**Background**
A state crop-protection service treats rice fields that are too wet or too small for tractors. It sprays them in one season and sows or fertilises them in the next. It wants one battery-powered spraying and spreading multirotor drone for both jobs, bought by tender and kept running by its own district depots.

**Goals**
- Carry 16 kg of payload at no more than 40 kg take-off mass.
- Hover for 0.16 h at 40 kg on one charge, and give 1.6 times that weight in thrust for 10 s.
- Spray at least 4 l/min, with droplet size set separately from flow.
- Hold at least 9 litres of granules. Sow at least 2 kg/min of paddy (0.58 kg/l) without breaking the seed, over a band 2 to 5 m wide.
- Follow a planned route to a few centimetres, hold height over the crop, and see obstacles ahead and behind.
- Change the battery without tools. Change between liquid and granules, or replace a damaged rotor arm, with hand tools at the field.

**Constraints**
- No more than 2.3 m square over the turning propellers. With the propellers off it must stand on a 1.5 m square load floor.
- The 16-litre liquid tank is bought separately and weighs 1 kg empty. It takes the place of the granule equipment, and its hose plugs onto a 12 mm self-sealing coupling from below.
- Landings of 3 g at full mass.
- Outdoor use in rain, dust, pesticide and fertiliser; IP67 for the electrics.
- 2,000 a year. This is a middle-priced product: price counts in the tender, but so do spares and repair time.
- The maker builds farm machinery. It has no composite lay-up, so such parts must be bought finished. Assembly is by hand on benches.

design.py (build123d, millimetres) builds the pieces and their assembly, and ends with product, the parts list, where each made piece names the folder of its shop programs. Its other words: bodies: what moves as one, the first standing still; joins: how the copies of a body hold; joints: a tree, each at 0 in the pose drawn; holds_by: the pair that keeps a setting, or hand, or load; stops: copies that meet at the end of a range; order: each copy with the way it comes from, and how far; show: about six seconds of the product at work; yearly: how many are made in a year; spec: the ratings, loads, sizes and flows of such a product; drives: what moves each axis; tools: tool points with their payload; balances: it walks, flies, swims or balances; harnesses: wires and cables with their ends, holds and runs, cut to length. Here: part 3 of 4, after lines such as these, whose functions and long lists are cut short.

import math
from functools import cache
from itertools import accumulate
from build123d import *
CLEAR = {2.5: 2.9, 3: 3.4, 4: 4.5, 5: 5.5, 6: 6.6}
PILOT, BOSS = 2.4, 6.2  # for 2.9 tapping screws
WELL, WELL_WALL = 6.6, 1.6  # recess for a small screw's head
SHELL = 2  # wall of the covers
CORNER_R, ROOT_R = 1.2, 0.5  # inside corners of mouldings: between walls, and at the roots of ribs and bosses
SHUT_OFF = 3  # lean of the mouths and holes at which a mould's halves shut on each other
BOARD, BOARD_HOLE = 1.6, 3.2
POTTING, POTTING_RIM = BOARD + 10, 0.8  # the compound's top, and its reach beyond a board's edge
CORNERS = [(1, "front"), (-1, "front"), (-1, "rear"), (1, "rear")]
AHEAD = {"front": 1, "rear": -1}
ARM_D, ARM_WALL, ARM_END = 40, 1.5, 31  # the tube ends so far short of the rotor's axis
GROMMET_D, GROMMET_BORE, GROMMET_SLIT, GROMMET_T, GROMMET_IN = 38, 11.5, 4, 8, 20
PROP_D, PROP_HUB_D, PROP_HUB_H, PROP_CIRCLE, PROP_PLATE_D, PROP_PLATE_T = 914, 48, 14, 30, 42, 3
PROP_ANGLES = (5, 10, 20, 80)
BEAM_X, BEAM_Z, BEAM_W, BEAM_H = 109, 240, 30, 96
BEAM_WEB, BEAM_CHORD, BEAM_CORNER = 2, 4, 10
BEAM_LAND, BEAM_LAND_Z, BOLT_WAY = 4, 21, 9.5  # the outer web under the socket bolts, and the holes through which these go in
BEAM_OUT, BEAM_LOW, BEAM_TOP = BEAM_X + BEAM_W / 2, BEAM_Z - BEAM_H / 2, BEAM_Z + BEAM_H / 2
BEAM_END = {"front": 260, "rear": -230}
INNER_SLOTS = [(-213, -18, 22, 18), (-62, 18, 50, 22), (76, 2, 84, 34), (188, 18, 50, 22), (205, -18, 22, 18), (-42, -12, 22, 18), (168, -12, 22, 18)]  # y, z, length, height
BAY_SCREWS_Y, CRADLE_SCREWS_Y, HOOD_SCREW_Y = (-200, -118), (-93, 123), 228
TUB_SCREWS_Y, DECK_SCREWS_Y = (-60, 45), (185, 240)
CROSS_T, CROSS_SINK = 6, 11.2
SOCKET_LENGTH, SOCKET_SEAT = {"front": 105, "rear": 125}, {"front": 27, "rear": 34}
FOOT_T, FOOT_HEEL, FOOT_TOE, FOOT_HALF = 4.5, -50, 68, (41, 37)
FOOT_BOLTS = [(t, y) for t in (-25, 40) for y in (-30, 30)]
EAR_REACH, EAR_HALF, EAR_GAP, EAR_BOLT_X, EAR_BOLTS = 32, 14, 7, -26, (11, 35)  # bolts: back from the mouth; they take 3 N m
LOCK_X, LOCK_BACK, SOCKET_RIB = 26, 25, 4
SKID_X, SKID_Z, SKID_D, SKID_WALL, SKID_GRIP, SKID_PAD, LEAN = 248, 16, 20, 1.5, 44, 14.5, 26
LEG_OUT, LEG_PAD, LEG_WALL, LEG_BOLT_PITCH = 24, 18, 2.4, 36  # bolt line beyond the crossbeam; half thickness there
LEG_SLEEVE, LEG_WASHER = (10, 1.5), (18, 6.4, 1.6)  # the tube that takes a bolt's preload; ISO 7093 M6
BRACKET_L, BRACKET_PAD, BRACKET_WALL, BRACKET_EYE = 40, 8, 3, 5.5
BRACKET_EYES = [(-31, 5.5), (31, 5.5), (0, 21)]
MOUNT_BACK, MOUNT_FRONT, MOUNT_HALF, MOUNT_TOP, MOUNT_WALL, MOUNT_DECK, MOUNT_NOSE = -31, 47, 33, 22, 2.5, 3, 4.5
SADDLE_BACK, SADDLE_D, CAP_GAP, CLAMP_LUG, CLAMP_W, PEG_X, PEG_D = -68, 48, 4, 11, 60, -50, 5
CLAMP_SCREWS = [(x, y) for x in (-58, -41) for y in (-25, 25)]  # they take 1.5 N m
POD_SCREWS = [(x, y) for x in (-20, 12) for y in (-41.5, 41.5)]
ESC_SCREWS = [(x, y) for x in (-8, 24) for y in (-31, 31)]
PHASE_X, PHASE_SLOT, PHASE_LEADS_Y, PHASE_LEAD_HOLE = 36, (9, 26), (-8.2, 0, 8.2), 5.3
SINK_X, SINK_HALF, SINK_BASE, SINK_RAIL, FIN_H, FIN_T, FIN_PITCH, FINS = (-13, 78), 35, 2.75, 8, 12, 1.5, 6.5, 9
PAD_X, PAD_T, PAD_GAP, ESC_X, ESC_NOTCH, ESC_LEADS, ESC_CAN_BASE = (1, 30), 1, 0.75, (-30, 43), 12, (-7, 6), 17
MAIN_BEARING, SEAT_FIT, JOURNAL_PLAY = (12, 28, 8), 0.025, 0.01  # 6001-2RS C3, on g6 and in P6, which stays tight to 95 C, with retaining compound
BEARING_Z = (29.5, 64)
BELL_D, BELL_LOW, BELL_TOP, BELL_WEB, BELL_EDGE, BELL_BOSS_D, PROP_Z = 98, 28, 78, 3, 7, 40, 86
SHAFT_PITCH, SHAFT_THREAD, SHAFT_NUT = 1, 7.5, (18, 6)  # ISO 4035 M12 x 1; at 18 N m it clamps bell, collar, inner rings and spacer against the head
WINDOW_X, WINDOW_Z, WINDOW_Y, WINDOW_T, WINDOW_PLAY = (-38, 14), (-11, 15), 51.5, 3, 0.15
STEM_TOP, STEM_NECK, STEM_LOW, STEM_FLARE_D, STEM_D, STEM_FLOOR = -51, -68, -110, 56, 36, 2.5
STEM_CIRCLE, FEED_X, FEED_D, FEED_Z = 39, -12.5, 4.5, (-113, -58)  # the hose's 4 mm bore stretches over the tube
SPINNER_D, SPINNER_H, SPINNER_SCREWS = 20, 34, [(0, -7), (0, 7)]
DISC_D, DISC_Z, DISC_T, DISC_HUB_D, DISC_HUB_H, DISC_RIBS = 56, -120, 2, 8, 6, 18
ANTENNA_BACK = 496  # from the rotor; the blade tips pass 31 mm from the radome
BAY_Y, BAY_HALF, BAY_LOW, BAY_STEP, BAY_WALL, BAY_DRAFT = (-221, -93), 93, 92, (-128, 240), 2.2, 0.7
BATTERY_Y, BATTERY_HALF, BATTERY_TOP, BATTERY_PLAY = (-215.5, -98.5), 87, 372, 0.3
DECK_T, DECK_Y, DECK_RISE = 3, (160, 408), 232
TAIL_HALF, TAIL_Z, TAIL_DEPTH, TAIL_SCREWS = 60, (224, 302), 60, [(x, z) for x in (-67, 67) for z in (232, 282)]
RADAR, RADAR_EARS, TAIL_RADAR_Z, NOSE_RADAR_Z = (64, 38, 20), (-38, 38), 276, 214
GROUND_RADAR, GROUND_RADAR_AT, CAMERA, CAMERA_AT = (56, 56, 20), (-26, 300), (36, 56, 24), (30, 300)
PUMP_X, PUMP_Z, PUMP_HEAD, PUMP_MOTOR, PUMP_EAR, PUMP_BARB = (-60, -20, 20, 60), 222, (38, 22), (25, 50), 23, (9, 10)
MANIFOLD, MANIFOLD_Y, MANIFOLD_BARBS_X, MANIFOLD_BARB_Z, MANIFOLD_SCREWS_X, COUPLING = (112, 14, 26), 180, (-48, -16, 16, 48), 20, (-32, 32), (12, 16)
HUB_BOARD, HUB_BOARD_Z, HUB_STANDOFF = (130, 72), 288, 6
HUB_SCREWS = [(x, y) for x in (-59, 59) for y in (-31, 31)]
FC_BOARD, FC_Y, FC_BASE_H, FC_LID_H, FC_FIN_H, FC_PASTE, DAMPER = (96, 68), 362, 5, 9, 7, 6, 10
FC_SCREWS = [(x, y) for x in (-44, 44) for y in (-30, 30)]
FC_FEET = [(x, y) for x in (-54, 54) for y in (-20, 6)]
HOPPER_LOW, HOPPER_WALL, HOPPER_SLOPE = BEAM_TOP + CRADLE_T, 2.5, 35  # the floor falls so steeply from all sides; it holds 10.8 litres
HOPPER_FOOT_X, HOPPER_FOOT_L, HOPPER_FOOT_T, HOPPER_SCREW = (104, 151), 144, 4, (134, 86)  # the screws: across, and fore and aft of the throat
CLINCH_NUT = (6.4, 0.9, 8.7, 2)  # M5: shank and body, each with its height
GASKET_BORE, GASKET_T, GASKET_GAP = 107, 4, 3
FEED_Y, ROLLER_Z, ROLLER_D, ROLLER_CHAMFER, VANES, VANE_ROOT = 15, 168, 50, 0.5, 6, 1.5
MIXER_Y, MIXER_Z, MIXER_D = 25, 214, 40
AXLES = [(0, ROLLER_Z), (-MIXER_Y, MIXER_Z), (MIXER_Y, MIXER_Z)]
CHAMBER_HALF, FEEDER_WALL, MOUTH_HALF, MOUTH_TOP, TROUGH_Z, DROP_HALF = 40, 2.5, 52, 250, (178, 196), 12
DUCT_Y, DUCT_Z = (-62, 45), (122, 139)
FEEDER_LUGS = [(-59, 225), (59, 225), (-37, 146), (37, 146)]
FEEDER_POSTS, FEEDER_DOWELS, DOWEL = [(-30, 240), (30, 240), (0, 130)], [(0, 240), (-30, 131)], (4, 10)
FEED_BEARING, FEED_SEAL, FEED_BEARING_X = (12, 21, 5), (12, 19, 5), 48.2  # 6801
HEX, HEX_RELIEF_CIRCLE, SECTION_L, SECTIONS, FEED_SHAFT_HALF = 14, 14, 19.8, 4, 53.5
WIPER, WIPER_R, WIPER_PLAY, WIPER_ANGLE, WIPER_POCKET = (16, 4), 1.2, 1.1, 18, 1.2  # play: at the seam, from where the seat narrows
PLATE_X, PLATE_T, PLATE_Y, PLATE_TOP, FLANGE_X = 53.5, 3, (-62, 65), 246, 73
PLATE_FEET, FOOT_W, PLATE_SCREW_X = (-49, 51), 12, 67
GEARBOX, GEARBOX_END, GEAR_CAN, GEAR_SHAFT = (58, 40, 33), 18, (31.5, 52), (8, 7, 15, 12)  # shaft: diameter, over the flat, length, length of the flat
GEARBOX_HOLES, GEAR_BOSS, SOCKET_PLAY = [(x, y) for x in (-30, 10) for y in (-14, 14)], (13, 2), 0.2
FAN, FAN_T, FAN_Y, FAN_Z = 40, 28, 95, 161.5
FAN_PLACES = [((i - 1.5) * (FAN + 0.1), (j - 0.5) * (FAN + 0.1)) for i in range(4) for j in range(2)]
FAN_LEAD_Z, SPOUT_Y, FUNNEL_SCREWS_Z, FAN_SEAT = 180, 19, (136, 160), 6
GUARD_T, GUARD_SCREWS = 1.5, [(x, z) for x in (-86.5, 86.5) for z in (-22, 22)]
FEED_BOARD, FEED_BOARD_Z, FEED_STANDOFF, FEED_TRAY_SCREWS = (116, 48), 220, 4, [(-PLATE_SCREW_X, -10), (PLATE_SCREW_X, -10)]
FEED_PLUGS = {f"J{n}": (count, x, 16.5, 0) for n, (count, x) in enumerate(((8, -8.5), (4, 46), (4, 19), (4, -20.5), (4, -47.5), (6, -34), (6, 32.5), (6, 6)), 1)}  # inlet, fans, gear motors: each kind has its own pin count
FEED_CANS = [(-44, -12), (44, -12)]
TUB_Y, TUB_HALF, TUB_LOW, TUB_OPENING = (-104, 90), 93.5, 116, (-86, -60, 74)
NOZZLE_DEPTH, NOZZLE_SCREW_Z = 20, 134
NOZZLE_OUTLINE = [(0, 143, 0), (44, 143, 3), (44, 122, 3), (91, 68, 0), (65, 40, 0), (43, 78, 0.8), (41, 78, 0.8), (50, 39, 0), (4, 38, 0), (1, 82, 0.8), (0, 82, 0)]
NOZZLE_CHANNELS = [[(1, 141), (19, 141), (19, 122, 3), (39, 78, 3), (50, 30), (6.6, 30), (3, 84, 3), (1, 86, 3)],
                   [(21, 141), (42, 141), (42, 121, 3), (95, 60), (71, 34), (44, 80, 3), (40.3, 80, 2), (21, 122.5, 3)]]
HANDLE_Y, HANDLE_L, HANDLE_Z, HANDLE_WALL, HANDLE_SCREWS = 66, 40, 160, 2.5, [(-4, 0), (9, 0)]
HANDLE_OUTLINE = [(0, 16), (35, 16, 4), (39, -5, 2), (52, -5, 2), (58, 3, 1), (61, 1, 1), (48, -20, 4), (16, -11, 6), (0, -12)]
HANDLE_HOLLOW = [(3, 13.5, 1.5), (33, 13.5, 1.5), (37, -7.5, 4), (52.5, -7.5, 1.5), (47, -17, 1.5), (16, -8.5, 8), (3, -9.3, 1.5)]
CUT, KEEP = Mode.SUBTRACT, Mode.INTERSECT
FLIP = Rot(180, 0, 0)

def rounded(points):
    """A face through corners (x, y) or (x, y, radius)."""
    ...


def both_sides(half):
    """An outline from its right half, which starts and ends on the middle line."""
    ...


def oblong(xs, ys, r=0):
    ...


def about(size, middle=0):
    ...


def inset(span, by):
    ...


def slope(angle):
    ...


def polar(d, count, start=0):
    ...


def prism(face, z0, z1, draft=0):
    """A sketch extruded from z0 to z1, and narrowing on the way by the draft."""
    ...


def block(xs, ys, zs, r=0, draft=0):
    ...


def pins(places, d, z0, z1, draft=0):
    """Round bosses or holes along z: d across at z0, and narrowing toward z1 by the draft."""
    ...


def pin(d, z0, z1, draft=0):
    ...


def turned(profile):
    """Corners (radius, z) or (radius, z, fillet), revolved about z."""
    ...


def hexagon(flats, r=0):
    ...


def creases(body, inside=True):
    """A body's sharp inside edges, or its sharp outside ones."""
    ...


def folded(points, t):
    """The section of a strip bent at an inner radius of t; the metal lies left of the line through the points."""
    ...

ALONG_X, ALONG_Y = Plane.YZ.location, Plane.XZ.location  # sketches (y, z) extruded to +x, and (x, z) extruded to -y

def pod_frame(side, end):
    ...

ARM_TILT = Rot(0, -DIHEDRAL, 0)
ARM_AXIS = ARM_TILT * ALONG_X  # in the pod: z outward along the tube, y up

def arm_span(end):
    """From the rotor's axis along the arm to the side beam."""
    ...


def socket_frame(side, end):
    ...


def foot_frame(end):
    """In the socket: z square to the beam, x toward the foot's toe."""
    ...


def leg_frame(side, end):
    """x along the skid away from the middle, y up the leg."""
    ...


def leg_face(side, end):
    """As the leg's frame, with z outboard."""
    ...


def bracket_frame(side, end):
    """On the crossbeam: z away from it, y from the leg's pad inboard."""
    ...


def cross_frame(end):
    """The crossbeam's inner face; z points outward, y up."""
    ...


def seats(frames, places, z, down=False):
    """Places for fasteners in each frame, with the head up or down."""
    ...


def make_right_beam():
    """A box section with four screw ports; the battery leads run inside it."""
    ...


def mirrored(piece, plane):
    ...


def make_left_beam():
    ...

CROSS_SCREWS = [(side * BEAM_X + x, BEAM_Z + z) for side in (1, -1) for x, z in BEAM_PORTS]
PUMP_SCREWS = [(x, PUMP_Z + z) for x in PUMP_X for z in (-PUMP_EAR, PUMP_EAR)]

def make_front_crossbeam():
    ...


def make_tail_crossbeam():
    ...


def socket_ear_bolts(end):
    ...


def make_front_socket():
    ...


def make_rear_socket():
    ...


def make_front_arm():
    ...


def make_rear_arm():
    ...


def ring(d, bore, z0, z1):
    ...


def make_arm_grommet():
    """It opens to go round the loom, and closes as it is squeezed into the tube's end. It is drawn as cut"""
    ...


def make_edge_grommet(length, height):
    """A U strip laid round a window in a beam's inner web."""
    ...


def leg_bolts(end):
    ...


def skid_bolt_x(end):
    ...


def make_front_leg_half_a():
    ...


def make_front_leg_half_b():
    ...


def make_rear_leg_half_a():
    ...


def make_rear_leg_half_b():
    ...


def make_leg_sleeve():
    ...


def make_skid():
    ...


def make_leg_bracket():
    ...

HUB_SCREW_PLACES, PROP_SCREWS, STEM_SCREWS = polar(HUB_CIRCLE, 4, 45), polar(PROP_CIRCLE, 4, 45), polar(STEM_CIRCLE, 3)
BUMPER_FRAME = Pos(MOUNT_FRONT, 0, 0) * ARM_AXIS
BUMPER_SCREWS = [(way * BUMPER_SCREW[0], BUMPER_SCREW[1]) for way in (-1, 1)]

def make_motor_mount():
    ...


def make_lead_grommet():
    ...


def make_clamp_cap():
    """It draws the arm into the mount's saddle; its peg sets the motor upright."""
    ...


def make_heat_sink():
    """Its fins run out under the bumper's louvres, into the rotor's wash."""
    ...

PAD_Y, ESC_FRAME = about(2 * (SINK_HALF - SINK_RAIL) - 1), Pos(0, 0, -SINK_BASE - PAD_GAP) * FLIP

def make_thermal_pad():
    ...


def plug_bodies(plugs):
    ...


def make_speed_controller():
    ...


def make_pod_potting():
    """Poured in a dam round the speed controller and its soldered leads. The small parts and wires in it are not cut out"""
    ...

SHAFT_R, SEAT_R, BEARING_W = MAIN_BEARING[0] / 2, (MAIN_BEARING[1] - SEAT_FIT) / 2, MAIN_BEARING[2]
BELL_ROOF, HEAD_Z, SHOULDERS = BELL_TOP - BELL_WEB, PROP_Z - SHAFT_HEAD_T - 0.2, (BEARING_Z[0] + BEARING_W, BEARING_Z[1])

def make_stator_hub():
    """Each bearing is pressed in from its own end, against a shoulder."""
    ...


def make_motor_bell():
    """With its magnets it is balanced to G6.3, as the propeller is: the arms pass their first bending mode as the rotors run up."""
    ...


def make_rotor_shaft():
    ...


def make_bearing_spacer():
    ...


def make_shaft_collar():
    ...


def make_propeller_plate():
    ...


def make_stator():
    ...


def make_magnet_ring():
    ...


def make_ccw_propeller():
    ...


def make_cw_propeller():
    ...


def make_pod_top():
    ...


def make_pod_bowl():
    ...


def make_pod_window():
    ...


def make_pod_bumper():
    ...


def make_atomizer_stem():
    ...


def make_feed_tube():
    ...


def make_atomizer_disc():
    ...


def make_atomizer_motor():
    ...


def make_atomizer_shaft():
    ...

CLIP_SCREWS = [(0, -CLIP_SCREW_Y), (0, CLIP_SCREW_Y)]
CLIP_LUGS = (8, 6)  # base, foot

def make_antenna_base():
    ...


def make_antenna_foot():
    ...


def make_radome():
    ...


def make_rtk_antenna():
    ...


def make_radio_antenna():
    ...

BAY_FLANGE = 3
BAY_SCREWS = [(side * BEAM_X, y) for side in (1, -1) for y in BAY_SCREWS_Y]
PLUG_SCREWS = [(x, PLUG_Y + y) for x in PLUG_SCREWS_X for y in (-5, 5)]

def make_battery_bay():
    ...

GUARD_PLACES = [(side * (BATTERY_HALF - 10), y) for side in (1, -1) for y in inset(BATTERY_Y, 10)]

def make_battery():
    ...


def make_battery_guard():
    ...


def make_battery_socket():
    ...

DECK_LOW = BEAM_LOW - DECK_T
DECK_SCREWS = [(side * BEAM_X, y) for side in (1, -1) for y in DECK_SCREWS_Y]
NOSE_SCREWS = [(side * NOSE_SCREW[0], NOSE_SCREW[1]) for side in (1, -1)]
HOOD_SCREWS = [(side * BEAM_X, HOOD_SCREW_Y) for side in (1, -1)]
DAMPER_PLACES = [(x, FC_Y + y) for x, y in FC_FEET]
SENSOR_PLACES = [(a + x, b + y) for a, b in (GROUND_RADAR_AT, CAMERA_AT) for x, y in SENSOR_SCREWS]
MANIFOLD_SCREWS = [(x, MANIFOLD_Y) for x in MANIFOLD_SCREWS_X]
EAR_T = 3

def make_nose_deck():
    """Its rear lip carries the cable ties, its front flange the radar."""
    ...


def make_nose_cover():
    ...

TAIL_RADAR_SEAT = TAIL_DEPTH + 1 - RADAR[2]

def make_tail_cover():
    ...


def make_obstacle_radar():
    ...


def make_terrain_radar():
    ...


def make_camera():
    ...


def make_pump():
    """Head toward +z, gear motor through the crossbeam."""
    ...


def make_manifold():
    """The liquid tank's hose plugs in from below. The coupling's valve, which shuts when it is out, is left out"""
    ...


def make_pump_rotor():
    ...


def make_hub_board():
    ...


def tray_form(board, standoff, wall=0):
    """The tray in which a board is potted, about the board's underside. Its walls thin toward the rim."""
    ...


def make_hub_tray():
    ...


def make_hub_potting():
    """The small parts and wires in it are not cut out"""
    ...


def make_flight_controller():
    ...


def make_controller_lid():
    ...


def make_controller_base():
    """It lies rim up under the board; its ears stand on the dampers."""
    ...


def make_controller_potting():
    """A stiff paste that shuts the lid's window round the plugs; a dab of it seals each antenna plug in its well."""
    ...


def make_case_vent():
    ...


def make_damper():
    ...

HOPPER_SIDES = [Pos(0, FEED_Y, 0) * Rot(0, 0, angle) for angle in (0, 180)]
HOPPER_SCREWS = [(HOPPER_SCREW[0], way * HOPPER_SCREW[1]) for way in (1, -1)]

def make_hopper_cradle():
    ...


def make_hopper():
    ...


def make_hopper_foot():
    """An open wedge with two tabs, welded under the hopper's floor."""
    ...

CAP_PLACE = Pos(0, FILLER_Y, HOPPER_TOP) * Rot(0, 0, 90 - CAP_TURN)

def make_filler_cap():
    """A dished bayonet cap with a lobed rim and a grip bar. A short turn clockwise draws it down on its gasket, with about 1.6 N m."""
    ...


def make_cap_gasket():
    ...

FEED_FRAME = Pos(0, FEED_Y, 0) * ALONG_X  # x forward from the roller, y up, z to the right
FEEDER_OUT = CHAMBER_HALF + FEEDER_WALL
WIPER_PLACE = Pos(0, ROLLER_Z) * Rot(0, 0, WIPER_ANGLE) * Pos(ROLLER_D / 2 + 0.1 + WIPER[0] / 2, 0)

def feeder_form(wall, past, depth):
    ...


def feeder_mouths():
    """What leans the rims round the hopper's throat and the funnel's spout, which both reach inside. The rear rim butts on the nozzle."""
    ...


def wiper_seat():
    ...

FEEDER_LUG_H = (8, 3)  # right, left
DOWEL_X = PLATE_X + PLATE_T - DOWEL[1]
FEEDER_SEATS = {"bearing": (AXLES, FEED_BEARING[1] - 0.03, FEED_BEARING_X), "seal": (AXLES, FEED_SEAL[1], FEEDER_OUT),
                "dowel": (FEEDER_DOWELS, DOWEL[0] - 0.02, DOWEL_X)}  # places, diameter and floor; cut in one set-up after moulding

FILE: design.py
def feeder_moulding(side):
    lug, hole = (FEEDER_LUG_H[0], PILOT - 0.1) if side > 0 else (FEEDER_LUG_H[1], CLEAR[3])
    with BuildPart() as half:
        add(feeder_form(FEEDER_WALL, 0, FEEDER_OUT))
        for y, z in FEEDER_LUGS:
            xs, ys = (sorted((y - math.copysign(8, y), y + math.copysign(3.5, y))), about(7, z)) if z > ROLLER_Z else (about(7, y), (z - 8, z + 3.5))
            add(block(xs, ys, (0, lug), 3, 1))
        add(pins(AXLES, FEED_BEARING[1] + 5, FEEDER_OUT, PLATE_X, 1))
        add(pins(FEEDER_POSTS, BOSS + 0.4, FEEDER_OUT, PLATE_X, 1))
        add(pins(FEEDER_DOWELS, DOWEL[0] + 2 * FEEDER_WALL, FEEDER_OUT, PLATE_X, 1))
        fillet(creases(half.part), CORNER_R)
        add(pins(FEEDER_DOWELS, DOWEL[0] - 0.15, PLATE_X, FEEDER_OUT, 0.6), mode=CUT)
        add(feeder_form(0, 5, CHAMBER_HALF), mode=CUT)
        add(pins(AXLES, FEED_BEARING[0] + 0.6, CHAMBER_HALF, FEEDER_OUT), mode=CUT)
        add(pins(AXLES, FEED_SEAL[1] - 0.4, FEED_BEARING_X, FEEDER_OUT, 1), mode=CUT)
        add(pins(AXLES, FEED_BEARING[1] - 0.4, PLATE_X, FEED_BEARING_X, 1), mode=CUT)
        add(pins(FEEDER_POSTS, PILOT + 0.1, PLATE_X, FEEDER_OUT, 0.6), mode=CUT)
        add(pins(FEEDER_LUGS, hole, 0, lug, -0.6), mode=CUT)
        add([wiper_seat(), *feeder_mouths()], mode=CUT)
    return half.part if side > 0 else mirrored(half.part, Plane.XY)


def feeder_half(side):
    with BuildPart() as half:
        add(feeder_moulding(side))
        for places, d, floor in FEEDER_SEATS.values():
            add(pins(places, d, side * floor, side * PLATE_X), mode=CUT)
    return half.part


def make_right_feeder_half():
    return feeder_half(1)


def make_left_feeder_half():
    return feeder_half(-1)


def make_wiper_brush():
    with BuildPart() as brush:
        Box(*WIPER, 2 * (CHAMBER_HALF + WIPER_POCKET) - 0.3)
        fillet(brush.edges().filter_by(Axis.Z), WIPER_R)  # a folded steel back, and bristles trimmed round
    return brush.part


def d_section(play=0):
    """The gear motor's shaft."""
    d, flat = GEAR_SHAFT[0] + play, GEAR_SHAFT[1] + play
    with BuildSketch() as section:
        Circle(d / 2)
        add(oblong((flat - d / 2, d), about(d)), mode=CUT)
    return section.face()


HEX_HALF, D_DEPTH, D_PILOT = CHAMBER_HALF - 0.3, 13, (6, 17)
FEED_JOURNAL_R = (FEED_BEARING[0] - JOURNAL_PLAY) / 2
FEED_JOURNAL = [(HEX, HEX_HALF), (FEED_JOURNAL_R, HEX_HALF), (FEED_JOURNAL_R, FEED_SHAFT_HALF - 1), (FEED_JOURNAL_R - 0.5, FEED_SHAFT_HALF)]


def make_feeder_shaft():
    with BuildPart() as shaft:
        extrude(hexagon(HEX), HEX_HALF, both=True)
        revolve(Plane.XZ * rounded([(0, -FEED_SHAFT_HALF), *[(r, -z) for r, z in FEED_JOURNAL[:1:-1]], *FEED_JOURNAL[2:], (0, FEED_SHAFT_HALF)]))
        add(prism(d_section(SOCKET_PLAY), FEED_SHAFT_HALF - D_DEPTH, FEED_SHAFT_HALF), mode=CUT)
        add(pin(D_PILOT[0], FEED_SHAFT_HALF, FEED_SHAFT_HALF - D_PILOT[1]), mode=CUT)
    return shaft.part


def wheel_hub():
    return pin(HEX + 6, 0, SECTION_L, 0.6)


def wheel_bore():
    """Round reliefs clear the shaft's corners."""
    return prism(hexagon(HEX + 0.1), 0, SECTION_L, -0.5) + pins(polar(HEX_RELIEF_CIRCLE, 6), 2 * CORNER_R, 0, SECTION_L, -0.6)


def make_roller_section():
    r = ROLLER_D / 2
    with BuildPart() as roller:
        add([wheel_hub(), pin(ROLLER_D + 4, 0, SHELL)])
        with PolarLocations(0, VANES):
            add(block((HEX / 2, r + 3), about(3.2), (0, SECTION_L), draft=0.6))
        add(pin(ROLLER_D + 2, 0, SECTION_L), mode=KEEP)
        fillet(creases(roller.part), VANE_ROOT)
        add(turned([(0, 0), (r - ROLLER_CHAMFER, 0), (r, ROLLER_CHAMFER), (r - 0.3, SECTION_L), (0, SECTION_L)]), mode=KEEP)
        add(wheel_bore(), mode=CUT)
    return roller.part


def make_mixer_cross():
    with BuildPart() as cross:
        add(wheel_hub())
        with PolarLocations(0, 4):
            add(block((HEX / 2, MIXER_D / 2), about(4), (0, SECTION_L - 4), 1, 0.6))
        fillet(creases(cross.part), 2 * ROOT_R)
        add(wheel_bore(), mode=CUT)
    return cross.part


# The roller's motor lies on the right and points back; the mixers' hang on the left
GEAR_FRAMES = [Plane((y, z, side * (PLATE_X + PLATE_T)), x_dir=way, z_dir=(0, 0, -side)).location
               for (y, z), side, way in zip(AXLES, (1, -1, -1), ((1, 0, 0), (0, 1, 0), (0, 1, 0)))]
GEAR_TAIL = GEARBOX_END - GEARBOX[0] - GEAR_CAN[1]


def make_gear_motor():
    with BuildPart() as motor:
        add(block((GEARBOX_END - GEARBOX[0], GEARBOX_END), about(GEARBOX[1]), (-GEARBOX[2], 0), 3))
        add(ALONG_X * pins([(0, -GEARBOX[2] / 2)], GEAR_CAN[0], GEAR_TAIL, GEAR_TAIL + GEAR_CAN[1]))
        add(pin(GEAR_BOSS[0] - 0.03, 0, GEAR_BOSS[1]))
        add(pin(GEAR_SHAFT[0] + 0.1, -20, GEAR_BOSS[1]), mode=CUT)
        add(pins(GEARBOX_HOLES, 4, 0, -7), mode=CUT)
    return motor.part


def make_gear_motor_shaft():
    d, _, length, flat = GEAR_SHAFT
    with BuildPart() as shaft:
        add([pin(d, -19.9, length - flat - 0.3), prism(d_section(), length - flat - 0.3, length)])
    return shaft.part


TUB_FLOOR = TUB_LOW + SHELL
REAR_FLANGE_Z, FRONT_FLANGE_Z = (127, 144), (127, 216)
PLATE_FOOT_SCREWS = [(side * PLATE_SCREW_X, y) for side in (1, -1) for y in PLATE_FEET]
FRONT_FLANGE_HOLES = (*FUNNEL_SCREWS_Z, FEED_BOARD_Z + FEED_TRAY_SCREWS[0][1])


def plate_pilots(side):
    """Reamed holes, which centre the motors on the feeder's bearings."""
    return {GEAR_BOSS[0]: AXLES[:1] if side > 0 else AXLES[1:], DOWEL[0] + 0.02: FEEDER_DOWELS}


def plate_web(side):
    """The flat of a motor plate between its bends: y from the roller, and z."""
    (y0, y1), low = inset(PLATE_Y, 2 * PLATE_T), TUB_FLOOR + 2 * PLATE_T
    motors = GEAR_FRAMES[:1] if side > 0 else GEAR_FRAMES[1:]
    with BuildSketch() as web:
        add(rounded([(y0, low), (y1, low), (y1, FRONT_FLANGE_Z[1] + 4), (38, PLATE_TOP, 5), (-38, PLATE_TOP, 5), (y0, FRONT_FLANGE_Z[1] + 4)]))
        screws = [(p.position.X, p.position.Y) for p in seats(motors, GEARBOX_HOLES, 0)]
        for d, places in ((FEED_BEARING[1] - 3.5, AXLES[1:] if side > 0 else AXLES[:1]), (CLEAR[3], FEEDER_POSTS), (CLEAR[4], screws)):
            with Locations(places):
                Circle(d / 2, mode=CUT)
    return web.sketch


def motor_plate(side):
    """As on the right; it shuts the bearings in, and has flanges for the nozzles and the funnel, and two feet."""
    with BuildPart() as plate:
        extrude(Plane.YZ.offset(PLATE_X) * plate_web(side), PLATE_T)
        add(prism(folded([(PLATE_X, PLATE_Y[0] + 7), (PLATE_X, PLATE_Y[0]), (FLANGE_X, PLATE_Y[0])], PLATE_T), *REAR_FLANGE_Z))
        add(prism(folded([(FLANGE_X, PLATE_Y[1]), (PLATE_X, PLATE_Y[1]), (PLATE_X, PLATE_Y[1] - 7)], PLATE_T), *FRONT_FLANGE_Z))
        for y in PLATE_FEET:
            add(ALONG_Y * prism(folded([(PLATE_X, TUB_FLOOR + 7), (PLATE_X, TUB_FLOOR), (FLANGE_X, TUB_FLOOR)], PLATE_T), *about(FOOT_W, -y)))
        for d, places in plate_pilots(side).items():
            add(ALONG_X * pins(places, d, PLATE_X, PLATE_X + PLATE_T), mode=CUT)
        add(pins(PLATE_FOOT_SCREWS[:2], 3, TUB_FLOOR, TUB_FLOOR + PLATE_T), mode=CUT)
        add(ALONG_Y * pins([(PLATE_SCREW_X, NOZZLE_SCREW_Z)], 3, *about(8, -PLATE_Y[0])), mode=CUT)
        add(ALONG_Y * pins([(PLATE_SCREW_X, z) for z in FRONT_FLANGE_HOLES], 3, *about(8, -PLATE_Y[1])), mode=CUT)
    return plate.part


def make_roller_plate():
    return motor_plate(1)


def make_mixer_plate():
    return mirrored(motor_plate(-1), Plane.YZ)


FAN_FRAME = Pos(0, FEED_Y + FAN_Y + FAN_T, FAN_Z) * ALONG_Y  # on the intake; z with the air
FAN_BOX = (4 * FAN + 1.4, 2 * FAN + 1.2)
FUNNEL_SCREWS = [(side * PLATE_SCREW_X, z - FAN_Z) for side in (1, -1) for z in FUNNEL_SCREWS_Z]
FUNNEL_SEAT, FUNNEL_NECK, FUNNEL_TIP = (FAN_Y + FAN_T - y for y in (PLATE_Y[1], DUCT_Y[1] + 4, SPOUT_Y))
FAN_LEAD_HOLES = [(x, FAN_LEAD_Z - FAN_Z) for x, _ in FAN_PLACES[::2]]


def funnel_form(wall=0):
    """The box round the fans, the funnel, and the spout that makes the jet."""
    xs, ys, duct = about(FAN_BOX[0] + 2 * SHELL), about(FAN_BOX[1] + 2 * SHELL), [z - FAN_Z for z in DUCT_Z]
    rows = [(0, xs, ys, 0, 0), (FAN_T + 2 - wall / 2, xs, ys, 0.3, 3.8 - wall), (FUNNEL_NECK - wall / 2, about(2 * CHAMBER_HALF), duct, 0.5, 2 + wall), (FUNNEL_TIP, about(2 * CHAMBER_HALF), duct, 0.9, 0)]
    rows = [(z, inset(x, wall + more), inset(y, wall + more), knee) for z, x, y, more, knee in rows]
    with BuildPart() as form:
        add(ALONG_Y * prism(rounded([(x[1], z, knee) for z, x, _, knee in rows] + [(x[0], z, knee) for z, x, _, knee in rows[::-1]]), -100, 100))
        add(ALONG_X * prism(rounded([(y[1], z, knee) for z, _, y, knee in rows] + [(y[0], z, 10 * knee) for z, _, y, knee in rows[::-1]]), -100, 100), mode=KEEP)
        fillet(creases(form.part, inside=False).filter_by_position(Axis.Z, 1, FUNNEL_TIP - 1), 3.5 - wall)
    return form.part


def fan_lead_holes():
    return pins(FAN_LEAD_HOLES, 8, FAN_T, FUNNEL_SEAT, SHUT_OFF)


def make_air_funnel():
    with BuildPart() as room:
        add(funnel_form(SHELL))
        ribs = [(about(1.6, x), about(2 * FAN_SEAT, y)) for x in (-FAN, FAN) for y in about(FAN_BOX[1])] + [(about(2 * FAN_SEAT, x), about(1.6)) for x in about(FAN_BOX[0])]
        add(block(about(1.6), about(100), (FAN_T, FUNNEL_TIP + 1), draft=-0.5), mode=CUT)
        fillet(creases(room.part, inside=False).filter_by_position(Axis.Z, FAN_T + 1, FUNNEL_TIP - 1), ROOT_R)
        for xs, ys in ribs:  # the fans seat on the middle vane and on low ribs, which the air passes
            add(block(xs, ys, (FAN_T, FUNNEL_TIP + 1), draft=-0.5), mode=CUT)
        add(pins(FUNNEL_SCREWS, WELL, FUNNEL_SEAT - SHELL, FAN_T, -1))
    with BuildPart() as funnel:
        add(funnel_form())
        add(pins(FUNNEL_SCREWS, WELL + 2 * WELL_WALL, FUNNEL_SEAT, FAN_T, -1))
        for x, y in GUARD_SCREWS:
            add(block(sorted((x - math.copysign(9, x), x + math.copysign(3.5, x))), about(7, y), (0, 9), 3, 1))
        fillet(creases(funnel.part), CORNER_R)
        add(room.part, mode=CUT)
        add(pins(FUNNEL_SCREWS, CLEAR[3], FUNNEL_SEAT - SHELL, FUNNEL_SEAT), mode=CUT)
        add(pins(GUARD_SCREWS, PILOT - 0.1, 0, 9, -0.6), mode=CUT)
        add(fan_lead_holes(), mode=CUT)
    return funnel.part


def guard_blank():
    with BuildSketch() as blank:
        RectangleRounded(2 * GUARD_SCREWS[-1][0] + 9, FAN_BOX[1] + 2 * SHELL, 4)
        with Locations(FAN_PLACES):
            for y, length in ((-13.5, 24), (-4.5, 35), (4.5, 35), (13.5, 24)):
                with Locations((0, y)):
                    SlotOverall(length, 7, mode=CUT)
        with Locations(GUARD_SCREWS):
            Circle(CLEAR[3] / 2, mode=CUT)
    return blank.sketch


def make_fan_guard():
    with BuildPart() as guard:
        extrude(guard_blank(), GUARD_T)
    return guard.part


def make_fan_frame():
    with BuildPart() as frame:
        add(block(about(FAN), about(FAN), (0, FAN_T), 3))
        add(pin(FAN - 2, 0, FAN_T), mode=CUT)
        with GridLocations(32, 32, 2, 2):
            Hole(1.75)
        with BuildSketch(Plane.XY.offset(FAN_T)):
            Circle(11)
            Rectangle(FAN - 1, 2)
            Rectangle(2, FAN - 1)
        extrude(amount=-6)
        add(pin(3.1, FAN_T - 6, FAN_T - 1), mode=CUT)
    return frame.part


def make_fan_rotor():
    with BuildPart() as rotor:
        add([pin(22, 2, FAN_T - 6.3), pin(3, 2, FAN_T - 1.1)])
        with PolarLocations(14, 5, 20):
            with Locations((0, 0, 12)):
                Box(7.5, 1, 15, rotation=(35, 0, 0))
    return rotor.part


def make_spreader_board():
    with BuildPart() as board:
        extrude(oblong(*map(about, FEED_BOARD), 3), BOARD)
    return board.part


def spreader_tray_room():
    """The board lies on four studs."""
    return tray_form(FEED_BOARD, FEED_STANDOFF, SHELL) - pins([(x, y) for x in about(FEED_BOARD[0] - 7) for y in about(FEED_BOARD[1] - 7)], 3, 0, -FEED_STANDOFF, -2)


def make_spreader_tray():
    x, y = FEED_TRAY_SCREWS[1]
    with BuildPart() as tray:
        add(tray_form(FEED_BOARD, FEED_STANDOFF))
        add(block(about(2 * x + 12), about(12, y), (EAR_T - FEED_STANDOFF, -FEED_STANDOFF), 5, 3))
        add(spreader_tray_room(), mode=CUT)
        add(pins(FEED_TRAY_SCREWS, CLEAR[3], -FEED_STANDOFF, 0), mode=CUT)
    return tray.part


def make_spreader_potting():
    """The small parts in it are not cut out"""
    with BuildPart() as potting:
        add(spreader_tray_room())
        add([make_spreader_board(), *plug_bodies(FEED_PLUGS), pins(FEED_CANS, 10, BOARD, POTTING)], mode=CUT)
    return potting.part


NOZZLE_FRAME = Pos(0, FEED_Y + PLATE_Y[0], 0) * ALONG_Y


def nozzle_hood(wall):
    """Below the slope that turns the jet downward."""
    top, back = NOZZLE_OUTLINE[0][1], SHELL + NOZZLE_DEPTH - wall
    return ALONG_X * prism(rounded([(0, 0), (top + 2.5 - 1.4 * wall, 0), (top + 2.5 - 1.4 * wall - back, back, 6 - wall), (0, back)]), -100, 100)


def nozzle_mouths():
    """What lies beyond the four leaning mouths."""
    lips = [(Vector(side * a[0], a[1], SHELL - 1), Vector(side * b[0], b[1], SHELL - 1))[::side] for side in (1, -1) for a, b in (NOZZLE_OUTLINE[3:5], NOZZLE_OUTLINE[7:9])]
    return [Plane((a + b) / 2, x_dir=b - a, z_dir=(0, 0, 1)).location * Rot(SHUT_OFF, 0, 0) * block(about((b - a).length + 2), (0, 15), (-5, 2 * NOZZLE_DEPTH)) for a, b in lips]


def nozzle_channel(corners):
    with BuildPart() as channel:
        extrude(Plane.XY.offset(SHELL) * rounded(corners), NOZZLE_DEPTH, taper=0.6)
        add(nozzle_hood(SHELL), mode=KEEP)
        fillet(creases(channel.part, inside=False).filter_by_position(Axis.Z, SHELL + 1, SHELL + NOZZLE_DEPTH), CORNER_R)
    return channel.part


def nozzle_channels():
    return [nozzle_channel([(side * x, *rest) for x, *rest in corners]) for side in (1, -1) for corners in NOZZLE_CHANNELS]


def make_nozzle_body():
    with BuildPart() as body:
        extrude(Plane.XY.offset(SHELL) * rounded(both_sides(NOZZLE_OUTLINE)), NOZZLE_DEPTH + 1, taper=0.6)
        add(nozzle_hood(0), mode=KEEP)
        add(nozzle_mouths(), mode=CUT)
        add(nozzle_channels(), mode=CUT)
    return body.part


NOZZLE_SCREWS = [(side * PLATE_SCREW_X, NOZZLE_SCREW_Z) for side in (1, -1)]


def make_nozzle_lid():
    with BuildPart() as lid:
        with BuildSketch():
            add(rounded(both_sides(NOZZLE_OUTLINE)))
            add(oblong(about(2 * FLANGE_X), (DUCT_Z[0] + 3, NOZZLE_OUTLINE[0][1]), 4))
            add(oblong(about(2 * CHAMBER_HALF), DUCT_Z, 1), mode=CUT)
            with Locations(NOZZLE_SCREWS):
                Circle(CLEAR[3] / 2, mode=CUT)
        extrude(amount=SHELL)
    return lid.part


TUB_SCREWS = [(side * BEAM_X, y - FEED_Y) for side in (1, -1) for y in TUB_SCREWS_Y]
TUB_DRAFT, TUB_ACCESS_D = 1, 9


def handle_frame(side):
    """On the housing's wall: x outward, y up."""
    x = TUB_HALF - (BEAM_LOW - HANDLE_Z) * slope(TUB_DRAFT)
    return Pos(side * x, HANDLE_Y, HANDLE_Z) * Rot(0, 0, 90 - 90 * side) * Rot(0, TUB_DRAFT, 0) * ALONG_Y


def tub_form(wall=0, past=0):
    """Open at the top, and at the front, where the fans stand out."""
    with BuildPart() as form:
        add(block(about(2 * (TUB_HALF - wall)), (TUB_Y[0] + wall, TUB_Y[1] + 40), (BEAM_LOW, TUB_LOW + wall), 8 - wall, TUB_DRAFT))
        fillet(form.edges().group_by(Axis.Z)[0], 5 - wall)
        add(block(about(300), (-200, TUB_Y[1] + past), (BEAM_LOW, 0), draft=SHUT_OFF), mode=KEEP)
    return form.part


def tub_moulding():
    with BuildPart() as tub:
        add(tub_form())
        for x, y in TUB_SCREWS[:2]:
            add(block(about(2 * x + 16), about(30, y), (BEAM_LOW, BEAM_LOW - EAR_T), 6, 3))
        add(tub_form(SHELL, 10), mode=CUT)
        add(block(about(2 * TUB_OPENING[2]), TUB_OPENING[:2], (TUB_LOW, TUB_FLOOR), 1), mode=CUT)
        add(pins(PLATE_FOOT_SCREWS, CLEAR[3], TUB_LOW, TUB_FLOOR), mode=CUT)
        add(pins(TUB_SCREWS, CLEAR[4], BEAM_LOW - EAR_T, BEAM_LOW), mode=CUT)
    return tub.part


def make_spreader_housing():
    with BuildPart() as tub:
        add(tub_moulding())
        for side in (1, -1):
            add(handle_frame(side) * ALONG_X * pins(HANDLE_SCREWS, CLEAR[3], -4, 1), mode=CUT)
        add(ALONG_Y * pins(NOZZLE_SCREWS, TUB_ACCESS_D, *about(10, -TUB_Y[0])), mode=CUT)
    return tub.part


def make_spreader_handle():
    """A hooked rim on a middle web."""
    with BuildPart() as handle:
        add(prism(rounded([(x or -1, *rest) for x, *rest in HANDLE_OUTLINE]), 0, HANDLE_L / 2, 1))
        split(bisect_by=Plane.YZ)
        add(prism(rounded(HANDLE_HOLLOW), HANDLE_WALL / 2, HANDLE_L / 2, -1), mode=CUT)
        fillet(creases(handle.part), CORNER_R)
        for y, _ in HANDLE_SCREWS:
            add(ALONG_X * Pos(y, 0) * turned([(0, 1), (BOSS / 2, 1), (BOSS / 2, 11, 2), (0, 11.5)]))
        split(bisect_by=Plane.XY)
        mirror(about=Plane.XY)
        add(ALONG_X * pins(HANDLE_SCREWS, PILOT + 0.1, 0, 9, 0.6), mode=CUT)
    return handle.part


# ---------------------------------------------------------------- standard parts

@cache
def make_screw(kind, d, length):
    """ISO 4762 cap, ISO 7380 button, ISO 10642 countersunk or pan-head tapping screw."""
    r = d / 2
    head = {"cap": {3: 5.5, 4: 7, 5: 8.5, 6: 10}.get(d, 0) / 2, "button": 0.95 * d, "sunk": 1.12 * d, "tapping": 0.95 * d}[kind]
    top = {"cap": d, "button": 0.55 * d, "sunk": 0, "tapping": 0.83 * d}[kind]
    crown = {"cap": [(r, 0), (head, 0), (head, 0.9 * top), (0.9 * head, top)],
             "button": [(r, 0), (head, 0), (head, 0.15 * top), (0.9 * head, 0.4 * top), (0.42 * head, top)],
             "sunk": [(r, r - head), (head, 0)],
             "tapping": [(r, 0), (head, 0), (head, 0.58 * top), (0.65 * head, top)]}[kind]
    tip = [(0.2 * r, -length), (r, 0.8 * d - length)] if kind == "tapping" else [(0.76 * r, -length), (r, 0.12 * d - length)]
    with BuildPart() as screw:
        revolve(Plane.XZ * rounded([(0, -length), *tip, *crown, (0, top)]))
        add(prism(hexagon(d * (0.8 if kind == "cap" else 0.6)), top - 0.4 * d, top), mode=CUT)
    return screw.part


@cache
def make_lock_nut(d):
    flats, body, height = {4: (7, 3.2, 5), 5: (8, 4.7, 6.2)}[d]
    with BuildPart() as nut:
        extrude(hexagon(flats), body)
        add(pin(flats - 0.5, body, height, 15))
        Hole(d / 2)
    return nut.part


def make_shaft_nut():
    flats, height = SHAFT_NUT
    with BuildPart() as nut:
        extrude(hexagon(flats), height)
        add(turned([(SHAFT_R, 0), (flats / 2, 0), (flats / 2 + 2, 1.5), (flats / 2 + 2, height - 1.5), (flats / 2, height), (SHAFT_R, height)]), mode=KEEP)
    return nut.part


def make_clinch_nut():
    shank, length, body, height = CLINCH_NUT
    with BuildPart() as nut:
        add([pin(shank, -length, 0), pin(body, 0, height)])
        Hole(2.5)
    return nut.part


def make_thumb_screw():
    """DIN 464 M5 x 10."""
    with BuildPart() as screw:
        revolve(Plane.XZ * rounded([(0, -10), (2, -10), (2.5, -9.5), (2.5, 0), (5, 0), (5, 7.5), (9.5, 7.5), (10, 8), (10, 11), (9.5, 11.5), (0, 11.5)]))
        with Locations((0, 0, 9.5)), PolarLocations(10, 36, 5):
            Box(0.6, 0.6, 4, rotation=(0, 0, 45), mode=CUT)
    return screw.part


def make_dowel():
    with BuildPart() as dowel:
        add(pin(DOWEL[0], 0, DOWEL[1]))
        chamfer(dowel.edges().filter_by(GeomType.CIRCLE), 0.4)
    return dowel.part


def make_bearing_ring(size, inner):
    bore, d, width = size
    race = bore + 0.32 * (d - bore)
    with BuildPart() as part:
        add(ring(race, bore, 0, width) if inner else ring(d, race + 0.1, 0, width))
        chamfer(part.edges().filter_by(GeomType.CIRCLE).group_by(SortBy.RADIUS)[0 if inner else -1], 0.3)
        for z in () if inner else (0, width):  # the seals lie back
            add(pin(d - 0.3 * (d - bore), z - 0.3, z + 0.3), mode=CUT)
    return part.part


# ---------------------------------------------------------------- places

PODS = [pod_frame(*corner) for corner in CORNERS]
ARMS = [pod * ARM_AXIS for pod in PODS]
SOCKETS = [socket_frame(*corner) for corner in CORNERS]
FEET = [socket_frame(side, end) * foot_frame(end) for side, end in CORNERS]
EARS = [frame * ALONG_Y * Pos(x, z) * Rot(0, 0 if (frame * ALONG_Y).z_axis.direction.Z > 0 else 180, 0) for frame, (_, end) in zip(SOCKETS, CORNERS) for x, z in socket_ear_bolts(end)]
EAR_FACES = [EAR_HALF + (back + 4) * slope(0.6) for back in EAR_BOLTS] * len(CORNERS)
LOCKS = [frame * ALONG_X * Pos(0, SOCKET_LENGTH[end] - LOCK_BACK, LOCK_X + (LOCK_BACK - 4) * slope(0.6)) for frame, (_, end) in zip(SOCKETS, CORNERS)]
GROMMETS = [frame * Pos(0, 0, z) for frame, (_, end) in zip(ARMS, CORNERS) for z in (SOCKET_SEAT[end] + GROMMET_IN - arm_span(end), -ARM_END - 2 * GROMMET_IN)]

LEGS, LEG_FACES, BRACKETS = ([frame(*corner) for corner in CORNERS] for frame in (leg_frame, leg_face, bracket_frame))
LEG_BOLTS = [place for face, (_, end) in zip(LEG_FACES, CORNERS) for place in seats([face], leg_bolts(end), 0)]
SKID_BOLTS = [face * Pos(side * AHEAD[end] * skid_bolt_x(end), 0) for face, (side, end) in zip(LEG_FACES, CORNERS)]
ROTORS = [Pos(pod.position) * Rot(0, 0, angle) for pod, angle in zip(PODS, PROP_ANGLES)]
ESCS = [pod * ESC_FRAME for pod in PODS]
ANTENNAS = [pod * ARM_TILT * Pos(-ANTENNA_BACK, 0, 0) for pod in PODS[2:]]
FRONT, TAIL, HERE = cross_frame("front"), cross_frame("rear"), [Location()]
BULKHEAD = Pos(0, BEAM_END["front"], 0) * ALONG_Y  # behind the front crossbeam, z rearward
PUMPS = [BULKHEAD * Pos(x, PUMP_Z) for x in PUMP_X]
HUB, MANIFOLD_PLACE = BULKHEAD * Pos(0, HUB_BOARD_Z, HUB_STANDOFF), Pos(0, MANIFOLD_Y, BEAM_LOW)
CONTROLLER = Pos(0, FC_Y, BEAM_LOW + DAMPER + EAR_T)
NOSE_RADAR, TAIL_RADAR = Pos(0, DECK_Y[1], NOSE_RADAR_Z) * Rot(0, 0, 180) * ALONG_Y, TAIL * Pos(0, TAIL_RADAR_Z, CROSS_T + TAIL_RADAR_SEAT)
SPREADER = Pos(0, FEED_Y, 0)
GEAR_MOTORS = [FEED_FRAME * frame for frame in GEAR_FRAMES]
FEED_SHAFTS = [motor * Pos(0, 0, PLATE_X + PLATE_T) * FLIP for motor in GEAR_MOTORS]
SHAFT_ENDS = [FEED_FRAME * Pos(y, z) * way for y, z in AXLES for way in (Location(), FLIP)]
SECTION_PLACES = [Pos(0, 0, (k - SECTIONS / 2) * SECTION_L) * Rot(0, 0, 60 * k) for k in range(SECTIONS)]
FEED_BOARD_PLACE = SPREADER * Pos(0, PLATE_Y[1] + FEED_STANDOFF, FEED_BOARD_Z) * Rot(0, 0, 180) * ALONG_Y
HANDLES = [SPREADER * handle_frame(side) for side in (1, -1)]
EDGES = [[Pos(side * (BEAM_X - (BEAM_W - BEAM_WEB) / 2), y, BEAM_Z + z) * ALONG_X for side in (1, -1)] for y, z, *_ in INNER_SLOTS]
FANS = [FAN_FRAME * Pos(x, y) for x, y in FAN_PLACES]

if __name__ == "__main__":
    def copies(piece, places):
        return [place * piece for place in places]

    def screws(kind, d, length, places):
        return copies(make_screw(kind, d, length), places)

    assembly = Compound(children=[
        Pos(BEAM_X, 0, BEAM_Z) * make_right_beam(),  # Right beam-1
        Pos(-BEAM_X, 0, BEAM_Z) * make_left_beam(),  # Left beam-1
        *copies(make_edge_grommet(*INNER_SLOTS[2][2:]), EDGES[2]),  # Arm window grommet
        *copies(make_edge_grommet(*INNER_SLOTS[1][2:]), EDGES[1] + EDGES[3]),  # Battery lead grommet
        *copies(make_edge_grommet(*INNER_SLOTS[0][2:]), [EDGES[0][1], EDGES[4][1]]),  # Radar lead grommet
        FRONT * make_front_crossbeam(),  # Front crossbeam-1
        TAIL * make_tail_crossbeam(),  # Tail crossbeam-1
        *screws("sunk", 5, 20, seats([FRONT, TAIL], CROSS_SCREWS, CROSS_T)),  # Cage screw
        *copies(make_front_socket(), SOCKETS[:2]),  # Front arm socket
        *copies(make_rear_socket(), SOCKETS[2:]),  # Rear arm socket
        *screws("cap", 5, 16, seats(FEET, FOOT_BOLTS, -BEAM_LAND, down=True)),  # Socket bolt
        *copies(make_lock_nut(5), seats(FEET, FOOT_BOLTS, FOOT_T)),  # Socket nut
        *copies(make_front_arm(), ARMS[:2]),  # Front arm
        *copies(make_rear_arm(), ARMS[2:]),  # Rear arm
        *copies(make_arm_grommet(), GROMMETS),  # Arm grommet
        *screws("cap", 5, 40, [ear * Pos(0, 0, z) for ear, z in zip(EARS, EAR_FACES)]),  # Pinch bolt
        *copies(make_lock_nut(5), [ear * FLIP * Pos(0, 0, z) * Rot(0, 0, 30) for ear, z in zip(EARS, EAR_FACES)]),  # Pinch nut
        *screws("cap", 5, 8, LOCKS),  # Lock screw
        *copies(make_leg_bracket(), BRACKETS),  # Leg bracket
        *screws("cap", 5, 45, seats(BRACKETS, BRACKET_EYES, BRACKET_L)),  # Bracket screw
        *copies(make_front_leg_half_a(), LEGS[:2]),  # Front leg half A
        *copies(make_front_leg_half_b(), LEGS[:2]),  # Front leg half B
        *copies(make_rear_leg_half_a(), LEGS[2:]),  # Rear leg half A
        *copies(make_rear_leg_half_b(), LEGS[2:]),  # Rear leg half B
        *copies(make_leg_sleeve(), LEG_BOLTS),  # Leg sleeve
        *copies(ring(*LEG_WASHER[:2], 0, LEG_WASHER[2]), seats(LEG_BOLTS, [(0, 0)], LEG_PAD)),  # Leg washer
        *screws("cap", 6, 50, seats(LEG_BOLTS, [(0, 0)], LEG_PAD + LEG_WASHER[2])),  # Leg bolt
        *copies(make_skid(), [Pos(side * SKID_X, 0, SKID_Z) * Rot(0, side * (90 - LEAN), 0) for side in (1, -1)]),  # Skid
        *screws("button", 4, 35, seats(SKID_BOLTS, [(0, 0)], SKID_PAD)),  # Skid bolt
        *copies(make_lock_nut(4), seats(SKID_BOLTS, [(0, 0)], -SKID_PAD, down=True)),  # Skid nut
        *copies(make_motor_mount(), PODS),  # Motor mount
        *copies(make_lead_grommet(), seats(PODS, [(PHASE_X, 0)], MOUNT_TOP - MOUNT_DECK)),  # Lead grommet
        *copies(make_clamp_cap(), PODS),  # Clamp cap
        *screws("cap", 4, 25, seats(PODS, CLAMP_SCREWS, -CAP_GAP - CLAMP_LUG, down=True)),  # Clamp screw
        *copies(make_heat_sink(), PODS),  # Heat sink
        *copies(make_thermal_pad(), seats(PODS, [(0, 0)], -SINK_BASE - PAD_T)),  # Thermal pad
        *copies(make_speed_controller(), ESCS),  # Speed controller
        *screws("button", 3, 12, seats(ESCS, ESC_SCREWS, BOARD)),  # Sink screw
        *copies(make_pod_potting(), ESCS),  # Pod potting
        *copies(make_stator_hub(), PODS),  # Stator hub
        *screws("cap", 4, 10, seats(PODS, HUB_SCREW_PLACES, MOUNT_TOP - MOUNT_DECK, down=True)),  # Motor screw
        *copies(make_stator(), PODS),  # Motor stator
        *copies(make_bearing_ring(MAIN_BEARING, False), [pod * Pos(0, 0, z) for pod in PODS for z in BEARING_Z]),  # Rotor bearing outer ring
        *copies(make_bearing_ring(MAIN_BEARING, True), [pod * Pos(0, 0, z) for pod in PODS for z in BEARING_Z]),  # Rotor bearing inner ring
        *copies(make_bearing_spacer(), seats(ROTORS, [(0, 0)], SHOULDERS[0])),  # Bearing spacer
        *copies(make_motor_bell(), ROTORS),  # Motor bell
        *copies(make_magnet_ring(), ROTORS),  # Magnet ring
        *copies(make_rotor_shaft(), ROTORS),  # Rotor shaft
        *copies(make_shaft_collar(), seats(ROTORS, [(0, 0)], BEARING_Z[1] + BEARING_W)),  # Shaft collar
        *copies(make_shaft_nut(), seats(ROTORS, [(0, 0)], BEARING_Z[0], down=True)),  # Shaft nut
        *copies(make_ccw_propeller(), seats(ROTORS[::2], [(0, 0)], PROP_Z + PROP_HUB_H / 2)),  # Propeller CCW
        *copies(make_cw_propeller(), seats(ROTORS[1::2], [(0, 0)], PROP_Z + PROP_HUB_H / 2)),  # Propeller CW
        *copies(make_propeller_plate(), seats(ROTORS, [(0, 0)], PROP_Z + PROP_HUB_H)),  # Pressure plate
        *screws("button", 4, 25, seats(ROTORS, PROP_SCREWS, PROP_Z + PROP_HUB_H + PROP_PLATE_T)),  # Plate screw
        *copies(make_pod_top(), PODS),  # Pod top
        *copies(make_pod_bowl(), PODS),  # Pod bowl
        *screws("tapping", 2.9, 13, seats(PODS, POD_SCREWS, -SHELL, down=True)),  # Pod screw
        *copies(make_pod_window(), [pod * ALONG_Y * Pos(0, WINDOW_PLAY - 0.02, z) for pod in PODS for z in (WINDOW_Y, -WINDOW_Y - WINDOW_T)]),  # Pod window
        *copies(make_pod_bumper(), [pod * BUMPER_FRAME for pod in PODS]),  # Pod bumper
        *screws("cap", 3, 8, seats([pod * BUMPER_FRAME for pod in PODS], BUMPER_SCREWS, 3)),  # Bumper screw
        *copies(make_atomizer_stem(), PODS),  # Atomizer stem
        *screws("tapping", 2.9, 9.5, seats(PODS, STEM_SCREWS, STEM_TOP + SHELL)),  # Stem screw
        *copies(make_feed_tube(), seats(PODS, [(FEED_X, 0)], 0)),  # Feed tube
        *copies(make_atomizer_motor(), PODS),  # Atomizer motor
        *copies(make_atomizer_shaft(), PODS),  # Atomizer motor shaft
        *screws("button", 2.5, 6, seats(PODS, SPINNER_SCREWS, STEM_LOW, down=True)),  # Atomizer screw
        *copies(make_atomizer_disc(), PODS),  # Atomizer disc
        *copies(make_lock_nut(4), seats(PODS, [(0, 0)], DISC_Z, down=True)),  # Disc nut
        *copies(make_antenna_base(), ANTENNAS),  # Antenna base
        *copies(make_antenna_foot(), [frame * FLIP for frame in ANTENNAS]),  # Antenna foot
        *copies(make_radome(), ANTENNAS),  # Radome
        *copies(make_rtk_antenna(), ANTENNAS),  # RTK antenna
        *copies(make_radio_antenna(), [frame * FLIP for frame in ANTENNAS]),  # Radio antenna
        *screws("tapping", 2.9, 13, seats(ANTENNAS, CLIP_SCREWS, -CLIP_LUGS[1], down=True)),  # Antenna screw
        Location() * make_battery_bay(),  # Battery bay-1
        *screws("button", 4, 8, seats(HERE, BAY_SCREWS, BEAM_TOP + BAY_FLANGE)),  # Bay screw
        Location() * make_battery_socket(),  # Battery socket-1
        *screws("button", 3, 8, seats(HERE, PLUG_SCREWS, BAY_STEP[1] + BAY_WALL)),  # Battery socket screw
        Location() * make_battery(),  # Battery-1
        *copies(make_battery_guard(), seats(HERE, GUARD_PLACES, BATTERY_TOP)),  # Corner guard
        TAIL * Pos(0, 0, CROSS_T) * make_tail_cover(),  # Tail cover-1
        *screws("button", 4, 8, seats([TAIL], TAIL_SCREWS, CROSS_T + EAR_T)),  # Tail screw
        *copies(make_obstacle_radar(), [NOSE_RADAR, TAIL_RADAR]),  # Obstacle radar
        *screws("button", 3, 6, seats([NOSE_RADAR], [(x, 0) for x in RADAR_EARS], EAR_T)),  # Nose radar screw
        *screws("tapping", 2.9, 13, seats([TAIL_RADAR], [(x, 0) for x in RADAR_EARS], 0, down=True)),  # Tail radar screw
        Location() * make_nose_deck(),  # Nose deck-1
        *screws("button", 4, 8, seats(HERE, DECK_SCREWS, DECK_LOW, down=True)),  # Deck screw
        Pos(*GROUND_RADAR_AT, DECK_LOW) * make_terrain_radar(),  # Terrain radar-1
        Pos(*CAMERA_AT, DECK_LOW) * make_camera(),  # Camera-1
        *screws("button", 3, 8, seats(HERE, SENSOR_PLACES, BEAM_LOW)),  # Sensor screw
        *copies(make_pump(), PUMPS),  # Pump
        *copies(make_pump_rotor(), PUMPS),  # Pump rollers
        *screws("button", 3, 8, seats([BULKHEAD], PUMP_SCREWS, EAR_T)),  # Pump screw
        MANIFOLD_PLACE * make_manifold(),  # Manifold-1
        *screws("button", 3, 8, seats(HERE, MANIFOLD_SCREWS, DECK_LOW, down=True)),  # Manifold screw
        HUB * make_hub_board(),  # Hub board-1
        HUB * make_hub_tray(),  # Hub tray-1
        HUB * make_hub_potting(),  # Hub potting-1
        *screws("button", 3, 12, seats([HUB], HUB_SCREWS, BOARD)),  # Hub screw
        CONTROLLER * make_flight_controller(),  # Flight controller-1
        CONTROLLER * FLIP * make_controller_base(),  # Controller base-1
        CONTROLLER * Pos(0, 0, BOARD) * make_controller_lid(),  # Controller lid-1
        *screws("button", 3, 12, seats([CONTROLLER], FC_SCREWS, -FC_BASE_H, down=True)),  # Case screw
        CONTROLLER * make_controller_potting(),  # Controller potting-1
        CONTROLLER * FLIP * Pos(0, 0, FC_BASE_H) * make_case_vent(),  # Case vent-1
        *copies(make_damper(), seats(HERE, DAMPER_PLACES, BEAM_LOW)),  # Damper
        *copies(make_lock_nut(4), seats([CONTROLLER], FC_FEET, 0) + seats(HERE, DAMPER_PLACES, DECK_LOW, down=True)),  # Damper nut
        Location() * make_nose_cover(),  # Nose cover-1
        *screws("button", 4, 8, seats(HERE, HOOD_SCREWS, BEAM_TOP + EAR_T)),  # Nose screw
        *screws("button", 3, 6, seats(HERE, NOSE_SCREWS, BEAM_LOW + EAR_T)),  # Chin screw
        *copies(make_hopper_cradle(), seats(HOPPER_SIDES, [(0, 0)], BEAM_TOP)),  # Hopper cradle
        *copies(make_clinch_nut(), seats(HOPPER_SIDES, HOPPER_SCREWS, BEAM_TOP, down=True)),  # Cradle nut
        *screws("button", 4, 8, seats(HERE, [(side * BEAM_X, y) for side in (1, -1) for y in CRADLE_SCREWS_Y], HOPPER_LOW)),  # Cradle screw
        Location() * make_hopper(),  # Hopper-1
        *copies(make_hopper_foot(), HOPPER_SIDES),  # Hopper foot
        *copies(make_thumb_screw(), seats(HOPPER_SIDES, HOPPER_SCREWS, HOPPER_LOW + HOPPER_FOOT_T)),  # Hopper screw
        CAP_PLACE * make_filler_cap(),  # Filler cap-1
        CAP_PLACE * Pos(0, 0, GASKET_GAP - GASKET_T) * make_cap_gasket(),  # Cap gasket-1
        FEED_FRAME * make_right_feeder_half(),  # Right feeder half-1
        FEED_FRAME * make_left_feeder_half(),  # Left feeder half-1
        *screws("tapping", 2.9, 9.5, seats([FEED_FRAME], FEEDER_LUGS, -FEEDER_LUG_H[1], down=True)),  # Feeder screw
        FEED_FRAME * WIPER_PLACE * make_wiper_brush(),  # Wiper brush-1
        *copies(make_feeder_shaft(), FEED_SHAFTS),  # Feeder shaft
        *copies(make_roller_section(), [FEED_SHAFTS[0] * place for place in SECTION_PLACES]),  # Roller section
        *copies(make_mixer_cross(), [shaft * place for shaft in FEED_SHAFTS[1:] for place in SECTION_PLACES]),  # Mixer cross
        *copies(ring(FEED_SEAL[1], FEED_SEAL[0], 0, FEED_SEAL[2]), seats(SHAFT_ENDS, [(0, 0)], FEEDER_OUT)),  # Lip seal
        *copies(make_bearing_ring(FEED_BEARING, False), seats(SHAFT_ENDS, [(0, 0)], FEED_BEARING_X)),  # Feeder bearing outer ring
        *copies(make_bearing_ring(FEED_BEARING, True), seats(SHAFT_ENDS, [(0, 0)], FEED_BEARING_X)),  # Feeder bearing inner ring
        *copies(make_dowel(), seats([FEED_FRAME], FEEDER_DOWELS, DOWEL_X) + seats([FEED_FRAME], FEEDER_DOWELS, -DOWEL_X, down=True)),  # Plate dowel
        SPREADER * make_roller_plate(),  # Roller motor plate-1
        SPREADER * make_mixer_plate(),  # Mixer motor plate-1
        *screws("tapping", 2.9, 9.5, seats([FEED_FRAME], FEEDER_POSTS, PLATE_X + PLATE_T) + seats([FEED_FRAME], FEEDER_POSTS, -PLATE_X - PLATE_T, down=True)),  # Post screw
        *copies(make_gear_motor(), GEAR_MOTORS),  # Gear motor
        *copies(make_gear_motor_shaft(), GEAR_MOTORS),  # Gear motor shaft
        *screws("button", 4, 8, seats(GEAR_MOTORS, GEARBOX_HOLES, PLATE_T)),  # Gearbox screw
        FAN_FRAME * make_air_funnel(),  # Air funnel-1
        *screws("button", 3, 6, seats([FAN_FRAME], FUNNEL_SCREWS, FUNNEL_SEAT - SHELL, down=True)),  # Funnel screw
        *copies(make_fan_frame(), FANS),  # Fan frame
        *copies(make_fan_rotor(), FANS),  # Fan wheel
        FAN_FRAME * Pos(0, 0, -GUARD_T) * make_fan_guard(),  # Fan guard-1
        *screws("tapping", 2.9, 9.5, seats([FAN_FRAME], GUARD_SCREWS, -GUARD_T, down=True)),  # Guard screw
        FEED_BOARD_PLACE * make_spreader_board(),  # Spreader board-1
        FEED_BOARD_PLACE * make_spreader_tray(),  # Spreader tray-1
